We build palletizing cells for food and drink plants. We need a four-axis palletizing robot arm, complete with its stand and carton gripper, to sell as one unit.

1. Flange load of 180 kg, gripper included, at 3.15 m from the waist axis. At least 100 kg of it must be cartons.
2. Waist and both arm axes at 130°/s, flange at 300°/s. The waist turns ±180°, the flange ±300°.
3. Pallets stand on the floor. Cartons are set down at any height from 150 to 2,000 mm, with their centres 1.6 to 2.4 m from the waist axis.
4. The load stays level over the whole travel.
5. Cartons are 340 to 450 mm wide. Slip sheets go between layers. A carton must not drop if the air fails.
6. The tool face follows ISO 9409-1, size 160, so that customers' own grippers fit.
7. Halls are dusty and hosed down: the arm is IP67. The gripper is exempt.
8. Repeatability of ±0.5 mm at the flange.
9. If power fails, the arm stays where it is. Maintenance staff can free each axis by hand.
10. It is anchored in C20/25 concrete, on no more than 1.6 × 1.6 m of floor. Complete mass is at most 3,200 kg.
11. Our control cabinet stands apart and holds the 400 V drives. Cables and 6 bar air arrive along the floor.
12. We need 1,000 a year. The arm runs in series; stands and grippers are made up in smaller lots as cells are ordered.
13. Target works cost is €45,000, without the cabinet.

**Design reasoning**

## What 180 kg at 3.15 m asks

- Tilting moment at the waist: the payload gives 180 × 9.81 × 3.15 = 5.6 kN m. With the arm's own weight I estimate 15 kN m.
- At 130°/s (2.27 rad/s) and full reach, the load feels 3.15 × 2.27² = 16 m/s² outwards.
- The load hangs 260 mm ahead of the wrist pivot, so levelling must hold 180 × 9.81 × 0.26 = 0.46 kN m at rest.

The lower arm is 1,280 mm and the upper arm 1,350 mm. Opened to 160° they span 2,590 mm. With the shoulder 300 mm out and the flange 260 mm ahead of the wrist, reach is 3,150 mm.

## Where drives, links and shoulder go

| Question | Taken | Rejected | Why |
|---|---|---|---|
| Drive of the upper arm | At the shoulder, through a 500 mm crank and a rod | At the elbow | A 23 kg motor and 66 kg reducer there add 89 × 9.81 × 1.28 = 1.1 kN m to axis 2, more than the rod does |
| Keeping the load level | Two link parallelograms | A driven tilt axis | It would hold 0.46 kN m all day, and its weight comes off the payload |
| Holding the lower arm | Spring balancer | Drive alone | Gravity asks about 6.8 kN m at 85°; the drive gives 3.7 continuously |
| Height of the stand | 1,365 mm | Arm on the floor | On the floor it cannot reach the top layer at 2.4 m |
| Waist cables | Up through a hollow reducer | Loop outside | A full turn would wrap the loop round the base |

The stacking heights allow a stand of about 0.60 to 1.38 m. At 1,365 mm the shoulder axis lies above the highest set-down level.

## Why the arms never straighten

The rod's force is the drive torque divided by 0.5 m times the sine of the angle between the arms. At 20° or 160°, peak torque gives 10.7 / (0.5 × 0.342) = 63 kN. Closer to straight it rises without limit, so the controller keeps the arms between 20° and 160°.

The levelling levers are 450 mm long. The front one stands at 40°, square to the upper arm at mid-range. At either end its working lever is still 450 × sin 20° = 154 mm, so at rest the link carries 0.46 / 0.154 = 3.0 kN. In a full-speed waist swing the load, about 0.7 m under the pivot, pulls outwards and loads the link with about 9 kN the other way. A 40 × 4 mm tube 1,350 mm long buckles at about 80 kN.

## Balancer

Two nested springs, 31.0 and 16.8 N/mm, pull on the elbow axis from a pivot above the shoulder. At 85° they give 17.9 kN on a 272 mm lever, or 4.9 kN m. The worst remainder is at 51°: 5.3 − 10.7 × 0.222 = 2.9 kN m. Both springs are then far from solid; even at 85° the outer has 97 mm left and the inner 90 mm.

## Four drives

| Axis | Needs | Continuous / peak | Speed |
|---|---|---|---|
| Waist | Turn about 3,200 kg m² (estimate) | 3.1 / 7.8 kN m; full speed in 0.9 s | 132°/s |
| Lower arm | Hold 2.9 kN m | 3.7 / 10.7 kN m | 131°/s |
| Upper arm | Hold (180 + 55) × 9.81 × 1.35 = 3.1 kN m, plus its own weight, partly offset by crank and rod | 3.7 / 10.7 kN m | 131°/s |
| Flange | Turn about 12 kg m² | 0.48 / 1.37 kN m | 304°/s |

The cost aim decides that the three main motors are alike (26 N m, 3,700 rpm), as are both shoulder reducers. Cycloidal reducers serve the repeatability. Their own bearings carry the arm: the waist's takes 20 kN m of tilt against 15 at rest, and the controller must keep accelerations within the difference. The wrist's takes 2.0 kN m against 180 × 16 × 0.52 = 1.5.

The cost aim also leaves the pinions' flanks unground. At the waist, 0.24 mm of tooth play on a 162.5 mm radius, divided by 57, is 0.08 mm at full reach.

A fixed waist stop would take its own width out of the turn. The stop pin therefore swings 20° each way, and stops the waist 1.5° past ±180°.

## Gripper

The 80 mm cylinder pulls with 2.72 kN. Two rubber-lined jaws at a friction of 0.5 then hold 2.7 kN. In the fastest swing, 100 kg pulls with 1.9 kN. A check valve in the closing port keeps the grip. The jaws open to 502 mm and close to 302 mm. A pusher holds the cartons down while the jaws open. Four suckers swing down to 22 mm past the jaws for the slip sheets.

## Materials and processes

| Pieces | Material | Process, and what it asks |
|---|---|---|
| Base, frame, gear covers, both arms, crank, rod | Ductile iron | Sand-cast, then bored: 1.4° draft, 3 mm stock on seats |
| Triangle, wrist housing | Aluminium A356 | Sand-cast, bored; light, as they ride on the arm |
| Levelling links | Cast steel eyes, S355 tube | Welded |
| Pivot pins, elbow journals, rod and wrist shafts | 42CrMo4 | Turned, seats ground |
| Pinions | 16MnCr5 | Turned, hobbed, case-hardened |
| Balancer springs | Spring steel | Coiled, ends ground, shot-peened, preset |
| Pedestal | S235 | Cut plate and rolled shell, welded; robot's pads milled afterwards |
| Gripper's plates, beams and blocks | Aluminium 6061 and 5052 | Sawn, laser-cut, drilled |
| Cable sleeve; gaskets | Acetal; NBR | Turned; cut from sheet |

At 1,000 a year, patterns pay for the arm. Iron costs less than aluminium for the long arms, and hollow sections with 17 and 11 mm walls keep the mass in hand. Stand and gripper, made in small lots, need no patterns.

Motors, reducers, bearings, seals, buffers, cylinders, valves and rails are bought.

## Cables and hoses

Floor cables rise in a duct behind the pedestal and plug in under the base's hood. The trunk hangs in a 3.15 m loop inside the pedestal and passes up the waist, where about 1.3 m of it takes the twist. Clamps hold it beside each joint. At the flange, hose and signal cable roll in a round tray, which allows ±300° without a swivel.

## Assembly and service

1. Weld, mill and anchor the pedestal.
2. Join frame, waist reducer and base upside down; set them on the pedestal.
3. Lower the arm and crank between the cheeks; slide in the shoulder reducers, covers and motors.
4. Fit upper arm, rod, wrist, links and balancer. Two jack screws hold the balancer at length meanwhile.
5. Mount the gripper, draw in the harness, close the covers.

Each axis has two 8 mm holes that line up at zero. Four buttons at the base release the brakes singly.

## Check against the brief

Besides the open sums and tests below, four points hold up the release. The model that follows doesn't yet have the stronger clamp cylinder named under 5 or the portable battery under 9. The monitor and the torque cap under the weak spots have no shape in it, but their limits are still to be worked out.

1. Load and reach: 3,150 mm met. The gripper takes about 80 kg, which leaves 100 kg with no reserve; to be weighed.
2. Speeds and ranges: met, 131°/s at the slowest main axis and 304°/s at the flange. The life of the flange's cable loop over ±300° is to be tested.
3. Stacking heights: met; the tightest place, 150 mm high at 2.4 m, has 57 mm to spare. Only one jaw moves, so a 340 mm carton hangs 81 mm off the flange's middle; if it hangs inwards, 16 mm remain.
4. Level load: met by the links' geometry; deflection to be tested.
5. Cartons: 302 to 502 mm, met. A safe grip at full speed is missed: it has only 2.7 / 1.9 = 1.4 times what it needs, where friction grips are usually given twice. A 100 mm cylinder must pull with (100² − 25²) × π / 4 × 0.6 = 4,400 N. It is about 115 mm thick, so the 99 mm between deck and jaw heads must grow without lowering the jaws' tips; jaws, rails and cartons must be checked for that force, and its extra weight saved elsewhere on the gripper. Friction, sheet pick-up and grip without air to be tested.
6. Tool face: met, 160 mm circle with eleven M12 and a dowel.
7. IP67: to be tested.
8. Repeatability: to be tested.
9. Power failure: holding is met. Release by hand is met only while the cabinet's 24 V lasts: the buttons live on it, and a full outage takes it away. A portable 24 V battery, not yet modelled, must therefore be delivered with each arm. It plugs into the base in place of the motor cable and feeds the buttons. Before that cable is unplugged, the cabinet's main switch must be locked off and the drives left to discharge, as its open plug could otherwise be live. Ten minutes on each axis take at most 4 × 1 A × 10 / 60 = 0.7 Ah, and it holds 2 Ah. It needs upkeep: a charge every six months. A shoulder brake holds 60 × 169 = 10.1 kN m, more than the 6.8 kN m without any balancer. Once it is released, about 3 kN m can make the arm sink, so the arm must be slung first.
10. Floor and mass: 1,450 mm square and 2,780 kg by estimate, met. At 20 kN m each of four anchors pulls 20 / (4 × 1.39) = 3.6 kN; fast swings add to that, so the anchors' depth in C20/25 has to be worked out and the anchorage tested.
11. Supplies: met. The motors take 400 V, the gripper works at 6 bar, and cables and air hose leave the duct at floor level.
12. Volume: met in the choice of processes, with castings for the series and cut stock for the small lots.
13. Cost: not costed, so the €45,000 isn't shown; prices for materials, castings and bought parts, and the cost of machining, welding and assembly, have to be added up before release. Shared motors and reducers, iron castings and unground pinions serve it.

Weak spots, all of them still open:

- The outer balancer spring reaches 773 MPa at 85°, about half its wire's strength, and needs a life test.
- The end buffers absorb only a small part of the arm's energy at full speed; controller and brakes must take the rest. Should the controller fail, the arm could break its stops, so a separate safety-rated monitor of position and speed must cut the drives and drop the brakes in time; its trip points have to be worked out, and it needs the buyer's word, as it goes into the buyer's cabinet.
- Axis 4 has no hard stop, and an overrun would tear the hose and cable in the tray. The safety-rated monitor must cover this axis too.
- At full fold or full stretch and peak torque the rod's 63 kN, and its reaction in the lower arm, act 216 mm from the middles of the two shoulder reducers: 13.5 kN m on each against its 11. The bearing between crank and arm takes a share, which is to be tested. The controller caps the upper arm's torque there below 10.7 × 11 / 13.5 = 8.7 kN m, as the arm's weight and waist swings tilt the reducers too; how far below has to be worked out, and it costs some acceleration.

design.py (build123d, millimetres) builds the pieces and their assembly, and ends with product, the parts list, where each made piece names the folder of its shop programs. Its other words: bodies: what moves as one, the first standing still; joins: how the copies of a body hold; joints: a tree, each at 0 in the pose drawn; stops: copies that meet at the end of a range; loops: pins that close a linkage; couples: gears, screws, belts and cables; followers: pushed along until they touch; springs: their two ends; order: each copy with the way it comes from, and how far; show: about six seconds of the product at work; stands: false if it is held, hung or bolted down; mounted: what a wall, door or bench holds; pushed: stays until it is moved on; yearly: how many are made in a year; spec: the ratings, loads, sizes and flows of such a product; drives: what moves each axis; tools: tool points with their payload; harnesses: wires and cables with their ends, holds and runs, cut to length. Part 1 of 6:

FILE: design.py
"""Four-axis palletizing robot, 180 kg at 3.15 m, on its pedestal, with a carton clamp."""

import math
from collections import namedtuple
from functools import cache

from build123d import *


# ================================================================ axes and links

PEDESTAL_HEIGHT = 1365
SHOULDER_AT = (300, 814.5)  # out from axis 1, up from the mounting face
LOWER_ARM, UPPER_ARM, CRANK_THROW = 1280, 1350, 500
WRIST_OUT, WRIST_DROP = 260, 247
LEVER, REAR_LEVER_ANGLE, FRONT_LEVER_ANGLE = 450, 158, 40  # short sides of the two levelling parallelograms
BALANCER_AT = (330, 1085)  # its pivot on the frame
A1, A2, A3, A4 = -15, 13, 61.5, 15
RANGES = {"axis 1": (-180, 180), "axis 2": (-42, 85), "axis 3": (-20, 120), "axis 4": (-300, 300)}
FOLD = 70  # the arms stay within this of a right angle
FOLD_STOP, FOLD_STOP_LEAN = FOLD + 1, 3  # closing, they meet on a damper here; its lean from square to the upper arm

# ---- fits and foundry
PRESS, SLIP, CAP_PRESS = 0.06, 0.04, 0.09  # on the shaft's diameter
SEAT = 0.02  # m6: under a bearing, and where a key, nut or lock screw holds as well
CONE_PLAY = 0.04  # f6: under the elbow's cones, which slide as the tie rod sets them; the gap for a retaining compound
TIGHT = 0.02  # N7: off the bore that holds a bearing's outer ring
EASY = 0.1  # on the large bores for the reducers' pilots, which the mill circles
SEAL_GRIP, SEAL_LEAD = 0.3, 1  # a shaft seal is so much over its bore; the bore's chamfer
GASKET, GASKET_FREE = 1.5, 2  # screwed down, and as cut
DRAFT, STOCK = 0.025, 3
EDGE_BREAK, CAST_BREAK = 0.5, 1.5  # on the cut edges, and the edges of cored windows, that a hand meets

# ---- pedestal
FLOOR_PLATE, FLOOR_CORNER, FLOOR_THICK = 1450, 190, 20
ANCHOR_OUT, ANCHOR_ALONG = 695, (-385, -130, 130, 385)
SHELL_D, SHELL_WALL = 970, 12
TOP_D, TOP_THICK, TOP_SKIM = 1020, 40, 2
TOP_OPENING, HAND_HOLE, HAND_HOLE_Z = 560, (300, 350, 30), 1060  # the trunk's loop hangs in the pedestal, and is reached from behind the duct
GUSSET_HIGH, GUSSET_FOOT, GUSSET_TIP, GUSSET_THICK = 1095, 320, 45, 20
DUCT_BACK, DUCT_WIDE, DUCT_HIGH, DUCT_FLANGE, DUCT_SHEET = 603, 524, 1290, 40, 2
DUCT_NOTCH = (120, 75)

# ---- base
BASE_FRONT, BASE_HALF, BASE_RIM, BASE_WALL = 435, 357, 110, 24
BASE_CIRCLE, BASE_PAIR, BOLT_SEAT = 800, 15, 90
HOOD_TOP, HOOD_BACK, HOOD_FRONT, HOOD_HEEL, HOOD_SHEET, PANEL_X, PANEL_Z = 212, 701, 412, 630, 5, 440, 102
PANEL_HIGH, WINDOW_HIGH = 170, 120
PLATE_SPAN, PLATE_WINDOW, PLATE_THICK = (-258, -68), (-233, -84), 5  # the connector plate, across the base's back
LID_SPAN, LID_WINDOW, LID_THICK = (-63, 258), (-47, 233), 10  # the lid beside it, over the boards' pocket
POCKET_HIGH, POCKET_DEEP, POCKET_WALL = 160, 74, 14
NECK_D, NECK_TOP, WAIST_SEAT = 424, 250, 225
STOP_PIN_ANGLE, STOP_PIN_R, STOP_PIN_D, STOP_BOSS_TOP = 108, 290, 44, 195
STOP_PIVOT, STOP_PIN_TOP, STOP_SWING = 140, 305, 20  # the pin leans so far each way, and stops the waist 1.5 degrees past its range

# ---- frame
SKIRT_D, SKIRT_FOOT, DECK_LOW, DECK_TOP, DECK_PLATE = 450, 256, 385, 442, 24
CHEEK_R, CHEEK_OUT, CHEEK_WEB, CHEEK_IN = 270, 265, 225, 180
WAIST_MOTOR_ANGLE, WAIST_MOTOR_SEAT = 128, 465
CHEEK_CABLE_HOLE, CHEEK_CABLE_SLOT = (292, 528), 24
STOP_SEAT, STOP_Z, STOP_FIRST, STOP_PITCH = 237, 326, 201, 18.5  # the row of tapped pads round the skirt
STOP_LOW, STOP_HIGH, STOP_THICK, STOP_NOSE = 310, 60, 35, 376
TOE_LOW, TOE_THICK = 270, 32  # under the frame's own stop lug
DAMPER_R, DAMPER_Y, DAMPER_SIZE, DAMPER_HIGH, DAMPER_PLATE = 240, 143, (80, 44), 45, 5  # a stalled drive presses it with 14 MPa
LUG_THICK = 56  # for the 45 kN of a drive that stalls on its stop
FRONT_STOP, REAR_STOP, OVERRUN = 125, -157, 2  # faces of the frame's stop lugs, from upright

# ---- shoulder
OUTPUT_Y, COVER_D, COVER_RIM, COVER_HIGH, COVER_CIRCLE = 165, 430, 33, 70, 402
COVER_RING, COVER_CORD = 383, 2.5  # the O-ring in its face

# ---- lower arm: along it, rear, front, width, corner radius
LOWER_ROWS = [(40, -34, 240, 224, 40), (300, -26, 222, 224, 40), (560, -24, 192, 224, 40), (820, -28, 160, 224, 40), (1080, -40, 128, 224, 40)]
LOWER_WALL, HUB_R, HUB_IN, HUB_OUT = 17, 150, 80, 114
FORK_IN, FORK_OUT, FORK_R = 96, 150, 84
LOWER_WINDOWS = [(612, 125, 92), (945, 80, 60)]  # along, length, width
LOWER_CLAMPS = [(90, 280), (60, 860)]
RATING_PLATE, RATING_SHEET = (150, 56, 4), 1.5

# ---- upper arm: its side outline runs round these circles
UPPER_OUTLINE = [(-CRANK_THROW, 0, 66), (-345, -95, -110), (0, 75, 75), (390, -520, -605), (UPPER_ARM, 0, 54), (-50, -3010, 3300), (-70, 110, 183)]
UPPER_HALF, UPPER_WALL, UPPER_EDGE, ELBOW_HALF = 73, 11, 22, 90
UPPER_SLOTS, UPPER_SLOT_WIDE = [((0, 222), (175, 203)), ((450, 166), (615, 139))], 62
UPPER_CLAMPS, UPPER_SLOPE = [(362, 180), (1138, 42)], 10
ROD_GAP, ROD_FORK, ROD_EYE_D, ROD_WIDE, ROD_DEEP = 70, 150, 124, 60, 76

# ---- levelling links and wrist; y of the faces that carry the pivot pins
REAR_PIN_Y, FRONT_PIN_Y, WRIST_PIN_Y, BALANCER_PIN_Y = 327, 186, 135, 280
EYE_D, EYE_FROM, EYE_TO, EYE_NECK, EYE_SOCKET = 96, 3, 48, 95, 20
LINK_D, LINK_WALL = 40, 4
TRIANGLE_IN, TRIANGLE_OUT, TRIANGLE_FACE, TRIANGLE_THICK = 180, 320, 300, 46
WRIST_IN, WRIST_SIDE, WRIST_BOSS, DRUM_D, WRIST_MOTOR_SEAT = 78, 122, 130, 220, -95
FLANGE_D, FLANGE_CIRCLE, FLANGE_PILOT, FLANGE_THICK = 200, 160, 100, 35  # ISO 9409-1-160-11-M12

# ---- balancer, down from the elbow's axis
CAN_D, CAN_WALL, CAN_TOP, CAN_FOOT, CAN_END = 190, 6, 50, 735, 35  # cold-drawn cylinder tube, bore H10
PISTON_AT, PISTON_THICK, PISTON_ROD_D, PISTON_ROD_WALL, PISTON_ROD_PLAY = 100, 22, 70, 8, 0.15
# Outside, wire, coils, free length, and the hand; ends closed and ground. They balance most of the arm's reach, and stay clear of solid with the arm on its dampers
SPRINGS = {"outer": (172, 19, 11.5, 728, "right"), "inner": (126, 14, 16, 718, "left")}
PISTON_HUB, SPRING_STEP, GUIDE_RING = 21, 6, (1.5, 15)
HEAD_PILOT_D, HEAD_PILOT_HIGH, HEAD_BEVEL = 20, 5, 5  # the head lies flush in the can's top: its pilot for the eye, and the bevel for its weld
HEAD_RECESS_MOUTH, HEAD_RECESS_FLOOR, HEAD_RECESS_DEEP = 48, 32, 10  # under it, for the piston's nut and stud

# ---- drives
Key = namedtuple("Key", "long wide shaft hub")  # DIN 6885 A, with the depths of its two keyways
Motor = namedtuple("Motor", "square length pilot circle screw shaft shank key bolt bolt_long seal")
MAIN_MOTOR, WRIST_MOTOR = Motor(170, 240, 130, 200, 12, 40, 22, Key(32, 6, 3.5, 2.8), 8, 100, 55), Motor(115, 215, 95, 136, 8, 25, 14, Key(20, 5, 3, 2.3), 5, 50, 40)
MOTOR_FLANGE, MOTOR_COVER, MOTOR_PLUG, SEAL_WASHER = 18, 16, 50, 1.5
MOTOR_SEAL_AT, MOTOR_SEAL_WIDE = -3, 7  # the floor of the shaft seal's bore in the pilot; the lip faces the gear oil
Reducer = namedtuple("Reducer", "body length flange seat top case_circle case_screws screw output carrier_circle hollow module sun planet pins wide")
WAIST_REDUCER = Reducer(345, 125, 400, 45, 75, 372, 24, 12, 290, 220, 100, 2, 60, 42, 80, 18)
SHOULDER_REDUCER = Reducer(330, 102, 372, 85, 110, 352, 24, 12, 270, 210, 0, 2, 18, 54, 56, 18)
WRIST_REDUCER = Reducer(150, 62, 190, 22, 40, 170, 12, 8, 120, 76, 0, 1.25, 18, 36, 40, 12)
CENTRE_MODULE, CENTRE_TEETH, WAIST_PINION_TEETH, CENTRE_GEAR_AT, CENTRE_GEAR_WIDE = 2.5, 130, 44, 160, 25
BACKLASH, DISC_GAP = 0.12, 1.5

# ---- gripper, down from the tool flange
TRAY_D, TRAY_DEEP, TRAY_SHEET = 500, 48, 2
SPACER_D, SPACER_WALL, SPACER_FLANGE, SPACER_WEB, SPACER_FOOT = 210, 6, 250, 18, 135
ADAPTER, ADAPTER_THICK, BEAM, BEAM_WALL, BEAM_SLEEVE = 320, 15, (660, 40, 80), 3, (25, 13)
PLATE, DECK_SIZE = 12, (780, 660)
RAIL_LONG, RAIL_X, RAIL_Y, RAIL_SIZE, RAIL_STACK, CARRIAGE_WIDE, CARRIAGE_HOLES = 420, -150, 180, (20, 17.5), 30, 44, (36, 32)
JAW_X, JAW_TOP, JAW_SIZE, LINING, LINING_MARGIN, JAW_STROKE = 255, 353, (600, 372), 4, 14, 200
JAW_THICK, JAW_KNEE, JAW_TIP = 16, 100, 3  # full thickness down past the ribs' welds, then tapered on the outside to the tip
HEAD_SIZE, HEAD_THICK, JAW_RIBS, RIB_SIZE, RIB_THICK = (170, 680), 12, (-260, -180, -40, 40, 180, 260), (66, 88), 10
PICKER_Y, PICKER_Z, PICKER_ARM, PICKER_DROOP, PICKER_X = 285, 135, 580, (9, 18), (485, 425)  # swung down, the suckers reach past the jaws
PUSHER_AT, PUSHER_TOP, PUSHER_LONG, PUSHER_STROKE = (65, 320), 150, 290, 160
PUSHER_FOOT_SIZE, PUSHER_BAR, GUIDE_AT, GUIDE_LONG = (90, 60, 50), (50, 480, 15), (42, -12), 380  # the guide rail stands beside the rod

# ---- boards
MEASURING_BOARD, BRAKE_BOARD, BOARD_THICK, BOARD_INSET = (120, 100), (60, 100), 1.6, 5
BUTTON_ROWS, BUTTON_STROKE, BUTTON_GAP, SWITCH_HIGH = (-30, -10, 10, 30), 2, 1, 4.3

# ================================================================ features that many pieces share

COARSE = {3: 0.5, 4: 0.7, 5: 0.8, 6: 1, 8: 1.25, 10: 1.5, 12: 1.75, 16: 2, 20: 2.5, 24: 3}  # ISO 261
UP = (Align.CENTER, Align.CENTER, Align.MIN)
DOWN = (Align.CENTER, Align.CENTER, Align.MAX)
FLIP = Rot(180, 0, 0)
CUT = Mode.SUBTRACT

# One row of a piece's machining table. Each place lies on the finished face, with its z out of the metal.
# face, pad, slot: a round or oblong face or a gap, with depth of stock over it. bore (a seat), recess, drill, ream, tap: holes of that depth.
# groove: a ring in the face; undercut: a ring in a bore's wall, down to that depth; lead: only the chamfer of a bore; rim: the chamfer round a boss.
# inner: the cored diameter, a pad's corner radius, or a groove's width. reach: how far the face lies under what stands beside it.
Cut = namedtuple("Cut", "kind places size depth inner reach pitch lead", defaults=(0, 0, 0, 0.8))


def polar(radius, degrees, centre=(0, 0)):
    return centre[0] + radius * math.cos(math.radians(degrees)), centre[1] + radius * math.sin(math.radians(degrees))


def side(way, y, at=(0, 0)):
    """A place at (x, z) on a face that looks left (way 1) or right (-1), y from the middle plane."""
    return Plane((at[0], way * y, at[1]), x_dir=(1, 0, 0), z_dir=(0, way, 0)).location


def facing(point, way, x=None):
    return Plane(point, x_dir=x, z_dir=way).location


def lift(z):
    return Pos(0, 0, z)


def ring(place, circle, angles, first=0):
    """Places on a bolt circle: at the given angles, or so many evenly spaced."""
    angles = [first + 360 * k / angles for k in range(angles)] if isinstance(angles, int) else angles
    return [place * Pos(*polar(circle / 2, a)) for a in angles]


def grid(place, xs, ys):
    return [place * Pos(x, y) for x in xs for y in ys]


def both(size):
    return -size / 2, size / 2


def tap_drill_depth(cut):
    return cut.depth + 2 * (cut.pitch or COARSE[cut.size])


def turned(outside, bore=()):
    """A solid of revolution about z from rows of (diameter, z), both with z rising."""
    low, high = outside[0][1], outside[-1][1]
    inner = [(d / 2, z) for d, z in bore]
    if not bore or bore[0][1] > low:
        inner = [(0, low), *([(0, bore[0][1])] if bore and bore[0][0] else []), *inner]
    if not bore or bore[-1][1] < high:
        inner = [*inner, *([(0, bore[-1][1])] if bore and bore[-1][0] else []), (0, high)]
    with BuildPart() as body:
        with BuildSketch(Plane.XZ):
            Polygon(*[(d / 2, z) for d, z in outside], *inner[::-1], align=None)
        revolve(axis=Axis.Z)
    return body.part


def drill_point(d):
    return d / 2 * math.tan(math.radians(20))


def machine(cuts):
    """Takes a machining table out of the piece that is being built."""
    tools = []
    for cut in cuts:
        d, deep = cut.size, cut.depth
        if cut.kind in ("pad", "slot"):
            with BuildSketch() as pad:
                RectangleRounded(*d, cut.inner - 0.01)
            tool = Solid.extrude(pad.face(), (0, 0, deep + 1))
        elif cut.kind == "face":
            tool = turned([(d, 0), (d, deep + 1)])
        elif cut.kind == "groove":
            tool = tube(d + cut.inner, d - cut.inner, -deep, 1)
        elif cut.kind == "undercut":
            tool = tube(d, 0, -deep, cut.inner - deep)
        elif cut.kind == "lead":
            tool = turned([(d - 2, -deep - 1), (d + 2 * deep, 0)])
        elif cut.kind == "rim":
            tool = turned([(d + 2, -deep - 0.5), (d + 2, 1)], [(d + 1, -deep - 0.5), (d - 2 * deep - 2, 1)])
        elif cut.kind == "bore" and cut.lead:
            tool = turned([(d, -deep), (d, -cut.lead), (d + 2 * cut.lead, 0)])
        elif cut.kind in ("bore", "recess", "ream"):
            tool = turned([(d, -deep), (d, 1)])
        elif cut.kind == "drill":
            tool = turned([(0.02, -deep - drill_point(d)), (d, -deep), (d, 2)])
        else:
            core, end = d - (cut.pitch or COARSE[d]), tap_drill_depth(cut)
            tool = turned([(0.02, -end - drill_point(core)), (core, -end), (core, -deep), (d, -deep), (d, 2)])
        tools += [tool.moved(place) for place in cut.places]
    if tools:
        add(tools, mode=CUT)


def thread(male, d, place, length, pitch=0):
    return {"male": male, "d": d, "pitch": pitch or COARSE[d], "from": list(place.position), "to": list((place * lift(-length)).position)}


def threads(cuts):
    return [thread(False, cut.size, place, cut.depth, cut.pitch) for cut in cuts if cut.kind == "tap" for place in cut.places]


def outline(*corners):
    """A face through corners (x, y) or (x, y, radius)."""
    points, edges, ends = [Vector(c[:2]) for c in corners], [], []
    for k, (corner, p) in enumerate(zip(corners, points)):
        a, b = (points[k - 1] - p).normalized(), (points[(k + 1) % len(points)] - p).normalized()
        r, half = corner[2] if len(corner) > 2 else 0, math.radians(a.get_angle(b)) / 2
        ends.append((p + a * (r / math.tan(half)), p + (a + b).normalized() * (r / math.sin(half) - r), p + b * (r / math.tan(half))) if r else (p, None, p))
    for (start, middle, end), following in zip(ends, ends[1:] + ends[:1]):
        edges += [Edge.make_three_point_arc(start, middle, end)] if middle is not None else []
        edges.append(Edge.make_line(end, following[0]))
    face = Face(Wire(edges))
    return face if face.normal_at().Z > 0 else -face


def belt(circles, inset=0):
    """The outline of a band laid anticlockwise round circles (x, y, radius); it runs inside those of negative radius."""
    circles, spans, edges = [(Vector(x, y), r - inset) for x, y, r in circles], [], []
    for (a, ra), (b, rb) in zip(circles, circles[1:] + circles[:1]):
        angle = math.atan2((b - a).Y, (b - a).X) - math.acos((ra - rb) / (b - a).length)
        spans.append(angle)
    on = lambda circle, angle: circle[0] + Vector(math.cos(angle), math.sin(angle)) * circle[1]
    for k, circle in enumerate(circles):
        sweep = (spans[k] - spans[k - 1]) % math.tau - math.tau * (circle[1] < 0)
        edges.append(Edge.make_three_point_arc(*(on(circle, spans[k - 1] + sweep * t) for t in (0, 0.5, 1))))
        edges.append(Edge.make_line(on(circle, spans[k]), on(circles[(k + 1) % len(circles)], spans[k])))
    return Wire(edges)


def slab(circles, low, high, widest=None, edges=(0, 0), plane=Plane.XY, draft=DRAFT):
    """A cast plate with a belt's outline between two levels of a plane, drafted away from its widest level, with rounded edges."""
    widest = (low + high) / 2 if widest is None else widest
    levels = sorted({low, high, min(max(widest, low), high)})
    body = Solid.make_loft([belt(circles, abs(z - widest) * draft).moved(lift(z)) for z in levels], ruled=True)
    for z, radius in zip((low, high), edges):
        if radius:
            body = body.fillet(radius, [e for e in body.edges() if abs(e.center().Z - z) < 1e-3])
    return body.moved(plane.location)


def cheek(circles, y0, y1, widest=None, edges=(0, 0), draft=DRAFT):
    """A slab with an outline in (x, z), from y0 to y1."""
    (y0, e0), (y1, e1) = sorted(zip((y0, y1), edges))
    return slab(circles, -y1, -y0, None if widest is None else -widest, (e1, e0), Plane.XZ, draft)


def oblong(x0, x1, y0, y1, r):
    return [(x0 + r, y0 + r, r), (x1 - r, y0 + r, r), (x1 - r, y1 - r, r), (x0 + r, y1 - r, r)]


def boss(place, d, length, edge=3, draft=DRAFT):
    """A drafted round boss, d across at its face, that reaches back by length."""
    body = turned([(d + 2 * length * draft, -length), (d, 0)]).solid()
    return (body.fillet(edge, [body.edges().sort_by(Axis.Z)[-1]]) if edge else body).moved(place)


def blend(body, radius):
    """Joins a body to the casting that is being built, with a fillet where they meet."""
    add(body)
    fillet(edges(Select.NEW), radius)


def barrel(at, d, y0, y1, widest=0, edge=3):
    """A cast hub along y, drafted both ways from its widest level."""
    grow = 2 * DRAFT * max(y1 - widest, widest - y0)
    body = turned([(d, y0), (d + grow, widest), (d, y1)]).solid()
    rims = [e for e in body.edges().filter_by(GeomType.CIRCLE) if abs(e.radius - d / 2) < 1e-3]
    return (body.fillet(edge, rims) if edge else body).moved(side(1, 0, at))


def beam(rows, across, wall=0, ruled=False):
    """A box girder lofted through rows (along, low, high, width, corner radius), with a ridge on the parting at y = 0."""
    wires = []
    for along, low, high, width, r in rows:
        low, high, half, r = low + wall, high - wall, width / 2 - wall, max(r - wall, 5)
        lean = 2 * DRAFT * half
        section = outline((low, 0), (low + lean, -half, r), (high - lean, -half, r), (high, 0), (high - lean, half, r), (low + lean, half, r))
        wires.append(section.outer_wire().moved(across.offset(along).location))
    return Solid.make_loft(wires, ruled)


def toothed(module, teeth, low, high):
    """An involute spur gear, 20 degrees, with a tooth on x."""
    pitch, pressure = module * teeth / 2, math.radians(20)
    base, root, tip = pitch * math.cos(pressure), pitch - 1.25 * module, pitch + module
    involute = lambda r: math.tan(math.acos(base / r)) - math.acos(base / r)
    half = lambda r: math.degrees((math.pi * module / 2 - BACKLASH) / 2 / pitch + involute(pitch) - involute(max(r, base)))
    start, edges = max(root, base), []
    for k in range(teeth):
        at = lambda r, way, step=0: Vector(polar(r, 360 * (k + step) / teeth + way * half(r)))
        for way in (-1, 1):
            edges.append(Edge.make_three_point_arc(at(start, way), at((start + tip) / 2, way), at(tip, way)))
            edges += [Edge.make_line(at(root, way), at(start, way))] if start > root else []
        edges += [Edge.make_line(at(tip, -1), at(tip, 1)), Edge.make_line(at(root, 1), at(root, -1, 1))]
    return Solid.extrude(Face(Wire(edges)).moved(lift(low)), (0, 0, high - low))


def tube(outer, inner, low, high):
    return turned([(outer, low), (outer, high)], [(inner, low), (inner, high)] if inner else ())


def prism(face, low, high, plane=Plane.XY):
    return Solid.extrude(face.moved(plane.offset(low).location), plane.z_dir * (high - low))


def block(x0, x1, y0, y1, z0, z1):
    return Solid.make_box(abs(x1 - x0), abs(y1 - y0), abs(z1 - z0), Plane((min(x0, x1), min(y0, y1), min(z0, z1))))


def rounded(wide, high, r):
    return outline(*[(i * wide / 2, j * high / 2, r) for i, j in ((-1, -1), (1, -1), (1, 1), (-1, 1))])


def disc(d):
    return Face(Wire.make_circle(d / 2))


def hexagon(flats):
    return outline(*[polar(flats / math.sqrt(3), 60 * k) for k in range(6)])


def pierced(face, *holes):
    """A flat blank: a face less holes, given as (face or diameter, places)."""
    return face.cut(*[(hole if isinstance(hole, Face) else disc(hole)).moved(Pos(p.position.X, p.position.Y)) for hole, places in holes for p in places]).faces()[0]


def from_stock(solid, cuts=()):
    """A piece that is one blank and its machining."""
    with BuildPart() as piece:
        add(solid)
        machine(cuts)
    return piece.part


def rims(flat):
    """A blank's outline and windows, without its round holes."""
    return [flat.outer_wire(), *[wire for wire in flat.inner_wires() if len(wire.edges()) > 1]]


def dressed(flat, thick, cuts=()):
    """A plate with its rims broken on both faces."""
    with BuildPart() as plate:
        add(prism(flat, 0, thick))
        chamfer([edge for face in plate.faces().filter_by(Axis.Z) for wire in rims(face) for edge in wire.edges()], EDGE_BREAK)
        machine(cuts)
    return plate.part


def gasket(flat):
    """As cut, in the gap that its screws leave it."""
    return from_stock(prism(flat, (GASKET - GASKET_FREE) / 2, (GASKET + GASKET_FREE) / 2))


def at_xz(point):
    return Pos(point[0], 0, point[1])


def swing(degrees):
    return Rot(0, degrees, 0)


def spin(degrees):
    return Rot(0, 0, degrees)


# ================================================================ where the links stand

REAR_LEVER, FRONT_LEVER = polar(LEVER, REAR_LEVER_ANGLE), polar(LEVER, FRONT_LEVER_ANGLE)
EAR_AT = polar(LEVER, REAR_LEVER_ANGLE, SHOULDER_AT)
ELBOW_AT = polar(LOWER_ARM, 90 - A2, SHOULDER_AT)
BALANCER_SPAN = math.dist(ELBOW_AT, BALANCER_AT)
ELBOW, TAIL, NOSE = (0, LOWER_ARM), (-CRANK_THROW, 0), (UPPER_ARM, 0)
SIDES = (1, -1)

FLOOR = spin(90)
SHELL, BASE = FLOOR * lift(FLOOR_THICK), FLOOR * lift(PEDESTAL_HEIGHT)
FRAME = BASE * spin(A1)
SHOULDER = FRAME * at_xz(SHOULDER_AT)
LOWER = SHOULDER * swing(A2)
CRANK = SHOULDER * swing(A3)
ROD = CRANK * at_xz(TAIL) * swing(A2 - A3)
TRIANGLE = LOWER * at_xz(ELBOW) * swing(-A2)
UPPER = TRIANGLE * swing(A3)
WRIST = UPPER * at_xz(NOSE) * swing(-A3)
TOOL = WRIST * Pos(WRIST_OUT, 0, -WRIST_DROP) * spin(A4)
REAR_LINK = SHOULDER * at_xz(REAR_LEVER) * swing(A2)
FRONT_LINK = TRIANGLE * at_xz(FRONT_LEVER) * swing(90 + A3)
BALANCER_FOOT = FRAME * at_xz(BALANCER_AT) * swing(math.degrees(math.asin((ELBOW_AT[0] - BALANCER_AT[0]) / BALANCER_SPAN)))
BALANCER_HEAD = BALANCER_FOOT * lift(BALANCER_SPAN)

# ================================================================ pedestal

DIAGONALS = (45, 135, 225, 315)
BOLT_ANGLES = [a + half for a in DIAGONALS for half in both(BASE_PAIR)]
SLEEVE_ANGLES = BOLT_ANGLES[0], BOLT_ANGLES[4]
FEET = [spin(a) * Pos(BASE_CIRCLE / 2 - 4, 0) for a in DIAGONALS]
ANCHORS = [spin(90 * k) * Pos(ANCHOR_OUT, y, FLOOR_THICK) for k in range(4) for y in ANCHOR_ALONG]
JACKS = [spin(90 * k) * Pos(ANCHOR_OUT - 20, -475, FLOOR_THICK) for k in range(4)]
SHELL_HIGH = PEDESTAL_HEIGHT + TOP_SKIM - TOP_THICK - FLOOR_THICK
DUCT_ANGLE = math.degrees(math.asin((DUCT_WIDE + DUCT_FLANGE * 0.8) / SHELL_D))  # where its flanges touch the shell
DUCT_SCREWS = [spin(180 + way * DUCT_ANGLE) * facing((SHELL_D / 2, 0, z), (1, 0, 0)) for way in SIDES for z in (100, DUCT_HIGH / 2, DUCT_HIGH - 100)]
FLOOR_CUTS = [Cut("tap", JACKS, 20, FLOOR_THICK + 5)]
SHELL_CUTS = [Cut("tap", DUCT_SCREWS, 6, SHELL_WALL + 3)]
TOP_CUTS = [
    Cut("pad", FEET, (110, 220), TOP_SKIM, 10),
    Cut("bore", ring(Pos(), BASE_CIRCLE, SLEEVE_ANGLES), 45, 8),
    Cut("tap", ring(Pos(), BASE_CIRCLE, BOLT_ANGLES), 24, TOP_THICK + 5),
]


def floor_plate_flat():
    half = FLOOR_PLATE / 2
    corners = [tuple((spin(90 * k) * Pos(half, y)).position)[:2] for k in range(4) for y in both(FLOOR_PLATE - 2 * FLOOR_CORNER)]
    return pierced(outline(*corners), (22, ANCHORS), (600, [Pos()]))  # the middle opening vents the shell


def make_floor_plate():
    return dressed(floor_plate_flat(), FLOOR_THICK, FLOOR_CUTS)


def hand_hole():
    wide, high, corner = HAND_HOLE
    arc = math.degrees(2 * wide / (SHELL_D - SHELL_WALL))
    with BuildPart() as hole:
        with BuildSketch(Plane.XZ), Locations((SHELL_D / 2, HAND_HOLE_Z)):
            Rectangle(4 * SHELL_WALL, high)
        revolve(axis=Axis.Z, revolution_arc=arc)
        fillet(hole.edges().sort_by(SortBy.LENGTH)[:4], corner)
    return hole.part.moved(spin(180 - arc / 2))


def make_pedestal_shell():
    with BuildPart() as shell:
        Cylinder(SHELL_D / 2, SHELL_HIGH, align=UP)
        Cylinder(SHELL_D / 2 - SHELL_WALL, SHELL_HIGH, align=UP, mode=CUT)
        add(hand_hole(), mode=CUT)
        machine(SHELL_CUTS)
    return shell.part


def make_top_plate():
    with BuildPart() as plate:
        with Locations(lift(TOP_SKIM)):
            Cylinder(TOP_D / 2, TOP_THICK, align=DOWN)
        chamfer(plate.edges().filter_by(GeomType.CIRCLE), EDGE_BREAK)
        Hole(TOP_OPENING / 2)
        machine(TOP_CUTS)
    return plate.part


def gusset_flat():
    return outline((15, 0), (GUSSET_FOOT, 0), (GUSSET_TIP, GUSSET_HIGH, 10), (0, GUSSET_HIGH), (0, 15))


def make_gusset():
    return dressed(gusset_flat(), GUSSET_THICK)


def duct_corners(inset):
    """Half of the duct's section, inset from its outside: middle of the back, corner, root and tip of the flange."""
    a, r = math.radians(DUCT_ANGLE), SHELL_D / 2 + DUCT_SHEET - inset
    y = DUCT_WIDE / 2 - inset
    tip = polar(DUCT_FLANGE / 2, 90 - DUCT_ANGLE, polar(r, 180 - DUCT_ANGLE))
    return (inset - DUCT_BACK, 0), (inset - DUCT_BACK, y), (-(r - y * math.sin(a)) / math.cos(a), y), tip


def duct_section():
    (_, a, b, c), (_, d, e, f) = duct_corners(0), duct_corners(DUCT_SHEET)
    half = [(*a, 2 * DUCT_SHEET), (*b, DUCT_SHEET), (*c, 0), (*f, 0), (*e, 2 * DUCT_SHEET), (*d, DUCT_SHEET)]
    return outline(*half, *[(x, -y, r) for x, y, r in half[::-1]])


def make_duct():
    with BuildPart() as duct:
        add(dressed(duct_section(), DUCT_HIGH))
        notch = [(-1, 1 + EDGE_BREAK), (EDGE_BREAK, 0), (DUCT_SHEET - EDGE_BREAK, 0), (DUCT_SHEET + 1, 1 + EDGE_BREAK)]  # for the cables, its edges broken: depth, flare
        loft([Face.make_rect(DUCT_NOTCH[0] + 2 * flare, 2 * (DUCT_NOTCH[1] + flare), Plane.YZ.offset(deep - DUCT_BACK)) for deep, flare in notch], ruled=True, mode=CUT)
        with Locations(*DUCT_SCREWS):
            Cylinder(4, 10, mode=CUT)
    return duct.part


GUIDE_SLEEVE = [(43, -7), (45 - SLIP, -5), (45 - SLIP, 13), (43, 15)], [(27, -7), (27, 15)]


def make_guide_sleeve():
    return turned(*GUIDE_SLEEVE)


# ================================================================ base

CLAMP_AXIS, CLAMP_PITCH, TRUNK_PITCH = 34, 42, 56  # cable clamps: bore over the seat, and screw spacings
PANEL = facing((-PANEL_X, 0, PANEL_Z), (-1, 0, 0), (0, -1, 0))
PLATE_SCREWS, LID_SCREWS = (grid(Pos(), range(a + 12, b, (b - a - 24) // gaps), both(PANEL_HIGH - 24)) for (a, b), gaps in ((PLATE_SPAN, 2), (LID_SPAN, 3)))
STANDOFF, STANDOFF_STUD = 12, 6
MEASURING_BOARD_AT, BATTERY = Pos(62, 0, STANDOFF - POCKET_DEEP), Pos(200, 0, -POCKET_DEEP)
BATTERY_SCREWS = grid(BATTERY, [0], both(76))
GLANDS = {32: Pos(-22, 0, -POCKET_DEEP), 20: Pos(142, -30, -POCKET_DEEP)}  # by thread: for the resolver cables, and the brake wires
NECK_CEILING = WAIST_SEAT - 35
CARRIER_ANGLES = [60 + 120 * k + a for k in range(3) for a in (-15, 0, 15)]  # three screws in each pillar of a carrier
WAIST_CARRIER_ANGLES = [60 + 120 * k + a for k in range(3) for a in (-37.5, -22.5, -7.5, 7.5, 22.5, 37.5)]
WAIST_CARRIER_SCREWS = ring(lift(NECK_CEILING) * FLIP, WAIST_REDUCER.carrier_circle, WAIST_CARRIER_ANGLES)
BASE_CLAMP = Pos(-215, 0, 105) * FLIP
EARTH_POINT = facing((-370 - 140 * DRAFT, 200, 140), (-1, 0, -DRAFT), (0, -1, 0))  # bare of paint, behind the connector plate
WAIST_DRAIN = Pos(*polar(68, 60)) * FLIP  # on the reducer's foot
STOP_PIN_AT = spin(STOP_PIN_ANGLE) * Pos(STOP_PIN_R, 0, STOP_PIVOT)
STOP_AXLE = STOP_PIN_AT * facing((42.8, 0, 0), (1, 0, 0))
TUNNEL_TOP = HOOD_TOP - 2
BASE_PLATE_SEAT = Pos(-315, 85, TUNNEL_TOP) * spin(90)
HOOD_SCREWS = grid(lift(HOOD_TOP), (25 - HOOD_BACK, -555), both(2 * BASE_HALF - 25)) + grid(lift(HOOD_TOP), [-HOOD_FRONT - 12], (-300, -100, 100, 300))
SYNC_HOLE = 8  # each axis has two, which line up at its zero and take the calibration pin or fork
BASE_CUTS = [
    Cut("pad", [foot * FLIP for foot in FEET], (90, 200), STOCK, 10),
    Cut("bore", [p * FLIP for p in ring(Pos(), BASE_CIRCLE, SLEEVE_ANGLES)], 45, 16, 30),
    Cut("face", [lift(NECK_CEILING) * FLIP], 252, STOCK, 90, 110),
    Cut("face", ring(lift(BOLT_SEAT), BASE_CIRCLE, BOLT_ANGLES), 48, STOCK, 30, 110),
    Cut("face", [lift(WAIST_SEAT + 8)], 352, STOCK, 270, 20),
    Cut("face", [lift(WAIST_SEAT)], 280, STOCK, 90, 30),
    Cut("bore", [lift(WAIST_SEAT + 8)], WAIST_REDUCER.output + EASY, 8, 276, 20),
    Cut("slot", grid(PANEL, [0], both(PANEL_HIGH - 29)), (2 * LID_SPAN[1] + 14, 38), STOCK, 10),  # the gaskets' lands, in strips
    Cut("slot", grid(PANEL, (PLATE_WINDOW[0] - 12, (PLATE_WINDOW[1] + LID_WINDOW[0]) / 2, LID_WINDOW[1] + 12), [0]), (39, WINDOW_HIGH + 10), STOCK, 10),
    Cut("pad", [PANEL * Pos(sum(LID_WINDOW) / 2, 0, -POCKET_DEEP)], (LID_WINDOW[1] - LID_WINDOW[0] - 4, WINDOW_HIGH - 4), STOCK, 10, POCKET_DEEP + STOCK),
]


def board_holes(size, place=Pos()):
    return grid(place, both(size[0] - 2 * BOARD_INSET), both(size[1] - 2 * BOARD_INSET))


def across(span, high, r):
    return rounded(span[1] - span[0], high, r).moved(Pos(sum(span) / 2, 0))


BASE_HOLES = [  # only the glands' holes pass the pocket's walls
    Cut("drill", WAIST_CARRIER_SCREWS, 17.5, 38),
    Cut("drill", [lift(NECK_CEILING) * WAIST_DRAIN], 22, 38),
    Cut("tap", [PANEL * p for p in PLATE_SCREWS + LID_SCREWS] + HOOD_SCREWS + [EARTH_POINT], 6, 12),
    Cut("drill", [STOP_AXLE], 16.5, 24),
    Cut("tap", [STOP_AXLE * lift(-66)], 16, 27),
    Cut("ream", [facing((NECK_D / 2 + 1, 0, NECK_TOP - 14), (1, 0, 0))], SYNC_HOLE, 12),
    Cut("tap", [side(way, BASE_HALF + 1, at) for way in SIDES for at in ((14, 82), (-580, 87))], 12, 18),  # for transport brackets
    Cut("tap", board_holes(MEASURING_BOARD, PANEL * MEASURING_BOARD_AT * lift(-STANDOFF)), 3, STANDOFF_STUD + 1),
    Cut("tap", [PANEL * p for p in BATTERY_SCREWS], 4, 6),
    *[Cut("tap", [PANEL * p], d, POCKET_WALL + 4, pitch=1.5) for d, p in GLANDS.items()],
    Cut("tap", grid(BASE_CLAMP, [0], both(TRUNK_PITCH)), 8, 16),
    Cut("drill", [side(way, BASE_HALF, (-340, 178)) for way in SIDES], 25, 36),  # lifting eyes
]


def base_plan(inset=0):
    r, back = 84 - inset, 30 - PANEL_X
    return [(back, 30 - BASE_HALF, 30 - inset), (218, 84 - BASE_HALF, r), (BASE_FRONT - 400, 0, 400 - inset), (218, BASE_HALF - 84, r), (back, BASE_HALF - 30, 30 - inset)]


def bolt_pair(r):
    return [(0, y, r) for y in both(BASE_CIRCLE * math.sin(math.radians(BASE_PAIR / 2)))]


def stop_pocket():
    """The stop pin lies against one of its two sloping ends."""
    r, lean = STOP_PIN_D / 2, math.radians(STOP_SWING)
    sizes = [(z, r + 1 + DRAFT * z, r / math.cos(lean) + max(z * math.tan(lean), DRAFT * z)) for z in (-26, 0, STOP_BOSS_TOP - STOP_PIVOT + 1)]
    return Solid.make_loft([belt(oblong(-x, x, -y, y, 8)).moved(lift(z)) for z, x, y in sizes], ruled=True).moved(STOP_PIN_AT)


@cache
def base_skin():
    wall = outline((-HOOD_HEEL, 8, 6), (-298, 8), (-298, HOOD_TOP + 9, 40), (-370, HOOD_TOP + 9, 30), (-392, HOOD_TOP - 11, 12), (4 - HOOD_FRONT, HOOD_TOP, 10), (-HOOD_BACK - 3, HOOD_TOP, 6))
    cone = outline((0, 60), (350, 60), (350, BASE_RIM - 4), (250, 156, 30), (NECK_D / 2 + 2, 200, 50), (NECK_D / 2, NECK_TOP, 4), (0, NECK_TOP))
    with BuildPart() as base:
        add(slab(base_plan(), 8, BASE_RIM, 8, (0, 10)))
        revolve(cone.moved(Plane.XZ.location), Axis.Z)
        for way in SIDES:  # the hood's side walls, with the lifting lugs
            add(prism(wall, *sorted((way * (BASE_HALF - 26), way * (BASE_HALF + 1))), Plane.XZ))
        add(prism(outline((2 - PANEL_X, 8), (-352, 8), (-356, HOOD_TOP, 25), (2 - PANEL_X, HOOD_TOP, 4)), 20 - BASE_HALF, BASE_HALF - 20, Plane.XZ))
        add(prism(rounded(2 * LID_SPAN[1] + 4, PANEL_HIGH + 4, 10), -4, STOCK).moved(PANEL))
        blend(slab(oblong(-420, -120, -190, 190, 40), 60, TUNNEL_TOP, 60, (0, 16)), 16)  # cable tunnel
        blend(slab(oblong(-44, 44, -66, 66, 30), -60, STOP_BOSS_TOP - STOP_PIVOT, -60, (0, 6)).moved(STOP_PIN_AT), 6)
        add(stop_pocket(), mode=CUT)
        for foot in FEET:
            add(slab(bolt_pair(33), -STOCK, 20, -STOCK).moved(foot))
            add(slab(oblong(-34, 70, -88, 88, 30), BOLT_SEAT + STOCK, BOLT_SEAT + 60, BOLT_SEAT + 60, (5, 0)).moved(foot), mode=CUT)
        add(turned([(276, WAIST_SEAT + STOCK), (278, WAIST_SEAT + 8 + STOCK), (356, WAIST_SEAT + 8 + STOCK), (360, NECK_TOP + 1)]), mode=CUT)
    return base.part


@cache
def base_room():
    """Open below."""
    dome = outline((0, 0), (328, 0), (326, BASE_RIM - 22), (232, 128, 30), (168, NECK_CEILING - STOCK, 15), (46, NECK_CEILING - STOCK, 12), (45, 280), (0, 280))
    with BuildPart() as room:
        add(slab(base_plan(BASE_WALL), -40, BASE_RIM - 40, 0))
        revolve(dome.moved(Plane.XZ.location), Axis.Z)
        add(slab(oblong(18 - PANEL_X, -100, -168, 168, 30), 0, NECK_CEILING - 6, 0, (0, 12)))
        add(slab(oblong(17 - PANEL_X, -370, -310, 310, 16), 0, NECK_CEILING - 10, 0, (0, 8)))
        add(prism(across(PLATE_WINDOW, WINDOW_HIGH, 12), -35, 10).moved(PANEL))
        walls = across((LID_WINDOW[0] - POCKET_WALL, LID_WINDOW[1] + POCKET_WALL), POCKET_HIGH + 2 * POCKET_WALL + 60, 12 + POCKET_WALL)
        add(prism(walls, -POCKET_DEEP - POCKET_WALL, 0).moved(PANEL * Pos(0, 30)), mode=CUT)
        for foot in FEET:
            add(slab(oblong(-35, 60, -90, 90, 32), -45, BASE_RIM, BASE_RIM).moved(foot), mode=CUT)
        add(slab(oblong(-19, 19, -44, 44, 12), -100, 0, -100).moved(BASE_CLAMP), mode=CUT)
        add(slab(oblong(-76, 50, -46, 46, 20), -44, 40, 40).moved(STOP_PIN_AT), mode=CUT)
        with Locations(*ring(Pos(), BASE_CIRCLE, BOLT_ANGLES)):
            add(turned([(29, -30), (31, 0), (28, BOLT_SEAT + 30)]))
    return room.part


def board_pocket():
    """The dry room of the boards."""
    window = prism(across(LID_WINDOW, WINDOW_HIGH, 12), STOCK - POCKET_DEEP, STOCK)
    return (window + prism(across(LID_WINDOW, POCKET_HIGH, 12), STOCK - POCKET_DEEP, -17)).moved(PANEL)


def make_base():
    with BuildPart() as base:
        add(base_skin())
        add([base_room(), board_pocket()], mode=CUT)
        machine(BASE_CUTS + BASE_HOLES)
    return base.part


def hood_plate_flat():
    return pierced(across((-HOOD_BACK, -HOOD_FRONT), 2 * BASE_HALF + 2, 8), (7, HOOD_SCREWS))


def make_hood_plate():
    return dressed(hood_plate_flat(), HOOD_SHEET)


def make_rating_plate():
    return from_stock(prism(rounded(*RATING_PLATE), 0, RATING_SHEET))


# The frame's toe lays the pin over, so that the waist has a full turn. It bears a stalled drive; in a crash it bends, and is changed.
STOP_PIN = [(26, -20), (STOP_PIN_D, 0), (STOP_PIN_D, STOP_PIN_TOP - STOP_PIVOT - 2), (STOP_PIN_D - 4, STOP_PIN_TOP - STOP_PIVOT)]
STOP_PIN_CUTS = [Cut("drill", [facing((STOP_PIN_D / 2, 0, 0), (1, 0, 0))], 16.2, STOP_PIN_D + 1)]


def make_stop_pin():
    return from_stock(turned(STOP_PIN), STOP_PIN_CUTS)


# ================================================================ frame

WAIST_MOTOR_AT = polar(CENTRE_MODULE * (CENTRE_TEETH + WAIST_PINION_TEETH) / 2, WAIST_MOTOR_ANGLE)
WAIST_MOTOR = Pos(*WAIST_MOTOR_AT, WAIST_MOTOR_SEAT) * spin(90)
WAIST_CASE_SEAT = lift(WAIST_SEAT + WAIST_REDUCER.top) * FLIP
CHEEK_FACES = [side(1, CHEEK_OUT, SHOULDER_AT) * spin(180), side(-1, CHEEK_OUT, SHOULDER_AT)]  # y is up on both

CASE_SINK = CHEEK_OUT - OUTPUT_Y - SHOULDER_REDUCER.seat
SLEEVE_SEAT = lift(DECK_TOP + 6)
FRAME_CLAMP = Pos(170, 0, 520)
STOP_PLACES, SPARE_PADS = (0, 7), (2, 3)  # in the row of pads
STOP_PAD = facing((STOP_SEAT, 0, STOP_Z - STOP_LOW), (1, 0, 0), (0, 1, 0))
STOP_SEATS = [lift(STOP_LOW) * spin(STOP_FIRST + k * STOP_PITCH) for k in STOP_PLACES]
STOP_PADS = [lift(STOP_LOW) * spin(STOP_FIRST + k * STOP_PITCH) * STOP_PAD for k in (*SPARE_PADS, *[place + step for place in STOP_PLACES for step in (-1, 0, 1)])]
SUMP_FOOT = 350
WAIST_PLUGS = [Pos(-20, -120, DECK_TOP + 4), Pos(*polar(250, WAIST_MOTOR_ANGLE), SUMP_FOOT) * FLIP]
GEAR_CEILING = lift(DECK_TOP - DECK_PLATE - 2) * FLIP  # over the centre gear's hub
DECK_HALF = 290


def damper_seats(axis, way):
    """Where the dampers sit on a hub, so that they meet the frame's lugs just past the axis's range."""
    low, high = RANGES[axis]
    ends = (FRONT_STOP - high - OVERRUN, 1), (REAR_STOP - low + OVERRUN, -1)
    return [swing(angle) * facing((-looks * DAMPER_HIGH, way * DAMPER_Y, DAMPER_R), (looks, 0, 0), (0, 0, 1)) for angle, looks in ends]


ARM_DAMPERS, CRANK_DAMPERS = damper_seats("axis 2", 1), damper_seats("axis 3", -1)
DAMPER_HOLES, DAMPER_LUG = grid(Pos(), both(44), [0]), 38
SHOULDER_SYNC = [side(way, DAMPER_Y + DAMPER_LUG / 2, tuple((seats[1] * Pos(-24, 0, -30)).position)[::2]) for way, seats in zip(SIDES, (ARM_DAMPERS, CRANK_DAMPERS))]
FRAME_CUTS = [
    Cut("face", [GEAR_CEILING], 148, STOCK, 100, 110),
    Cut("face", WAIST_PLUGS[:1], 46, STOCK, reach=110),
    Cut("face", WAIST_PLUGS[1:], 34, STOCK, reach=110),
    Cut("face", [WAIST_CASE_SEAT], 395, STOCK, 336, 45),
    Cut("recess", [lift(SKIRT_FOOT) * FLIP], WAIST_REDUCER.flange + 4, WAIST_CASE_SEAT.position.Z - SKIRT_FOOT, 396),
    Cut("bore", [WAIST_CASE_SEAT], WAIST_REDUCER.body + EASY, 28, 338, 45),
    Cut("tap", ring(WAIST_CASE_SEAT, WAIST_REDUCER.case_circle, WAIST_REDUCER.case_screws), 12, 24, reach=45),
    Cut("face", [WAIST_MOTOR], 236, STOCK, 120, 110),
    Cut("bore", [WAIST_MOTOR], MAIN_MOTOR.pilot, 50, 122, 60),
    Cut("tap", ring(WAIST_MOTOR, MAIN_MOTOR.circle, DIAGONALS), 12, 22, reach=100),
    Cut("face", [SLEEVE_SEAT], 170, STOCK, 110, 110),
    Cut("recess", [SLEEVE_SEAT], 110, 33, 102, 80),
    Cut("bore", [SLEEVE_SEAT], 120, 16, 110, 80),
    Cut("face", CHEEK_FACES, COVER_D + 14, STOCK, 366, 70),
    Cut("face", [p * lift(-CASE_SINK) for p in CHEEK_FACES], 365, STOCK, 320, 85),
    Cut("recess", CHEEK_FACES, SHOULDER_REDUCER.flange + 4, CASE_SINK, 366, 70),
    Cut("bore", [p * lift(-CASE_SINK) for p in CHEEK_FACES], SHOULDER_REDUCER.body + EASY, 56, 322, 20),
    Cut("tap", [q for p in CHEEK_FACES for q in ring(p * lift(-CASE_SINK), SHOULDER_REDUCER.case_circle, SHOULDER_REDUCER.case_screws)], 12, 24, reach=85),
    Cut("tap", [q for p in CHEEK_FACES for q in ring(p, COVER_CIRCLE, 12, 15)], 10, 19, reach=70),
    Cut("face", [side(-1, REAR_PIN_Y, EAR_AT), side(1, BALANCER_PIN_Y, BALANCER_AT)], 84, STOCK),
    Cut("bore", [side(-1, REAR_PIN_Y, EAR_AT), side(1, BALANCER_PIN_Y, BALANCER_AT)], 40, 52, 30),
    Cut("rim", [WAIST_MOTOR], 230, EDGE_BREAK),
    Cut("rim", [SLEEVE_SEAT], 164, EDGE_BREAK),
    Cut("rim", CHEEK_FACES, COVER_D + 6, EDGE_BREAK),
]
FRAME_HOLES = [
    Cut("tap", STOP_PADS, 12, 24),
    Cut("ream", [facing((SKIRT_D / 2, 0, SKIRT_FOOT + 20), (1, 0, 0))], SYNC_HOLE, 12),
    Cut("ream", [at_xz(SHOULDER_AT) * hole * lift(CHEEK_OUT - 3 - abs(hole.position.Y)) for hole in SHOULDER_SYNC], SYNC_HOLE, 42),
    Cut("tap", [side(way, DECK_HALF, (x, 412)) for way in SIDES for x in (-55, 145)], 24, 36),  # for fork-lift pockets
    Cut("tap", [side(way, CHEEK_OUT - 3, (68, 615)) for way in SIDES], 12, 22),  # for extra equipment
    Cut("tap", ring(SLEEVE_SEAT, 144, 3, 60), 6, 14),
    Cut("tap", grid(FRAME_CLAMP, [0], both(TRUNK_PITCH)), 8, 16),
    Cut("tap", WAIST_PLUGS, 20, 32, pitch=1.5),
]


def lug(angle, way, r0, r1, y0, y1, widest):
    """A stop lug about the shoulder's axis; its face lies at the angle from upright and looks forward (way 1) or back."""
    return cheek(oblong(*sorted((0, -way * LUG_THICK)), r0, r1, 9), y0, y1, widest, draft=0).moved(swing(angle))


def cheek_outline(way, inset=0):
    ear = [(*EAR_AT, 62 - inset), (-100, 660, -140 - inset)] if way < 0 else []
    return [(80, 432, 40 - inset), (424, 450, 42 - inset), (*SHOULDER_AT, CHEEK_R - inset), *ear]


def cable_slot(r):
    return [(CHEEK_CABLE_HOLE[0] + x, CHEEK_CABLE_HOLE[1], r) for x in both(CHEEK_CABLE_SLOT)]


def deck_plan(inset=0):
    return [(-70, 70 - DECK_HALF, 70 - inset), (195, 32 - DECK_HALF, 32 - inset), (195, DECK_HALF - 32, 32 - inset), (WAIST_MOTOR_AT[0], DECK_HALF - 122, 122 - inset), (-130, -40, 140 - inset)]


@cache
def frame_skin():
    with BuildPart() as frame:
        add(slab(deck_plan(), DECK_LOW, DECK_TOP, edges=(5, 8), draft=0))
        add(slab(deck_plan(26), DECK_LOW - 1, DECK_TOP - DECK_PLATE, DECK_LOW - 1), mode=CUT)
        add(boss(lift(SKIRT_FOOT) * FLIP, SKIRT_D, 170, 8, 0))
        add(boss(Pos(*WAIST_MOTOR_AT, SUMP_FOOT - STOCK) * FLIP, 166, 78, 14))  # the pinion's sump
        blend(boss(WAIST_MOTOR * lift(STOCK), 230, 36, 2), 8)
        add([boss(SLEEVE_SEAT * lift(STOCK), 164, 15, 2), boss(WAIST_PLUGS[0] * lift(STOCK), 36, 13, 2)])
        blend(slab(oblong(-19, 19, -44, 44, 12), -85, 0, -85).moved(FRAME_CLAMP), 12)
        add(cheek([(215, 422, 14), (445, 436, 18)], -CHEEK_WEB - 5, CHEEK_WEB + 5))  # floor between the cheeks
        add(cheek([(222, 300, 10), (420, 424, 10), (222, 412, 10)], -14, 14))  # its rib
        for way, face in zip(SIDES, CHEEK_FACES):
            plate = cheek(cheek_outline(way), way * CHEEK_IN, way * (CHEEK_OUT - 3), way * CHEEK_IN, (6, 22))
            add(plate - cheek(cheek_outline(way, 26), way * (CHEEK_IN - 1), way * CHEEK_WEB, way * (CHEEK_IN - 1), (0, 8)))
            fillet([e for e in frame.edges(Select.NEW) if e.bounding_box().min.Z > DECK_TOP - 0.1 and e.center().X < 230], 5)
            add(boss(face * lift(STOCK), COVER_D + 6, 10, 0))
            blend(boss(face * lift(-68) * FLIP, 388, 35, 5), 10)
            blend(cheek(cable_slot(47), way * (CHEEK_OUT - 8), way * (CHEEK_OUT + 2.5), way * (CHEEK_OUT - 8), (0, 2)), 3)
            add([lug(angle, looks, 188, DAMPER_R + DAMPER_SIZE[0] / 2, way * 120, way * (CHEEK_WEB + 5), None).moved(at_xz(SHOULDER_AT)) for angle, looks in ((FRONT_STOP, -1), (REAR_STOP, 1))])
            add(slab(oblong(-30, 30, -24, 24, 14), CHEEK_R - 16, CHEEK_R + 5, CHEEK_R + 5).moved(at_xz(SHOULDER_AT) * swing(72) * Pos(0, way * 232)), mode=CUT)  # zero-mark pocket
        blend(boss(side(-1, REAR_PIN_Y + STOCK, EAR_AT), 74, 80, 2, 0.08), 20)
        blend(cheek([(*BALANCER_AT, 50), (BALANCER_AT[0] - 60, 1062, 14), (BALANCER_AT[0] + 55, 1052, 14)], 205, CHEEK_OUT - 6, 205, (5, 5)), 8)
        blend(boss(side(1, BALANCER_PIN_Y + STOCK, BALANCER_AT), 76, 40, 2), 5)
        stop_lug = prism(outline((215, STOP_LOW), (298, STOP_LOW), (298, DECK_LOW + 8), (276, DECK_LOW + 8), (276, 364, 8), (215, 364)), -20, 20, Plane.XZ)  # a rib from the skirt to the deck's rim
        toe = slab(oblong(215, 306, *both(TOE_THICK), 5), TOE_LOW, STOP_LOW + 1, draft=0)
        add([(stop_lug + toe).moved(spin(STOP_PIN_ANGLE + 180)), *[slab(oblong(-26, 26, -32, 32, 12), -20, 0, -20, draft=0.3).moved(pad) for pad in STOP_PADS]])
        split(bisect_by=Plane.XY.offset(BALANCER_AT[1] + 42), keep=Keep.BOTTOM)  # it stands on this flat while the waist's seat is cut
    return frame.part


@cache
def waist_room():
    """The oil room of axis 1, with its prints."""
    seat, ceiling = WAIST_CASE_SEAT.position.Z - STOCK, DECK_TOP - DECK_PLATE
    with BuildPart() as room:
        add(turned([(398, SKIRT_FOOT - 30), (397, seat), (339, seat), (339, seat + 26), (362, seat + 42), (376, seat + 60), (376, ceiling - 8), (360, ceiling)]))
        add(boss(GEAR_CEILING * lift(STOCK), 140, 8, 0), mode=CUT)
        add(tube(103, 0, seat, 480))
        add(turned([(120, 372), (132, 378), (132, ceiling - 2), (123, ceiling - 2), (123, 490)]).moved(Pos(*WAIST_MOTOR_AT)))
    return room.part


@cache
def cheek_rooms():
    """The cored openings through the cheeks."""
    rooms = []
    for way, face in zip(SIDES, CHEEK_FACES):
        rooms.append(turned([(323, -100), (323, STOCK - CASE_SINK), (369, STOCK - CASE_SINK), (366, 40)]).moved(face))
        rooms.append(cheek(cable_slot(35), way * (CHEEK_IN - 10), way * (CHEEK_OUT + 40), way * (CHEEK_IN - 10)))
    return rooms + [turned([(36, -170), (28, 25)]).moved(side(-1, REAR_PIN_Y, EAR_AT)), turned([(35, -120), (29, 25)]).moved(side(1, BALANCER_PIN_Y, BALANCER_AT))]


def make_frame():
    with BuildPart() as frame:
        add(frame_skin())
        add([waist_room(), *cheek_rooms()], mode=CUT)
        machine(FRAME_CUTS + FRAME_HOLES)
    return frame.part


# The two bolt-on stops narrow the waist's range to a cell's sector. Their holes lie off centre: as drawn they clear the pin, for the full turn;
# turned over, they reach 23 down it.
STOP_BLOCK_SCREWS = [spin(way * STOP_PITCH) * STOP_PAD * lift(STOP_THICK) for way in SIDES]
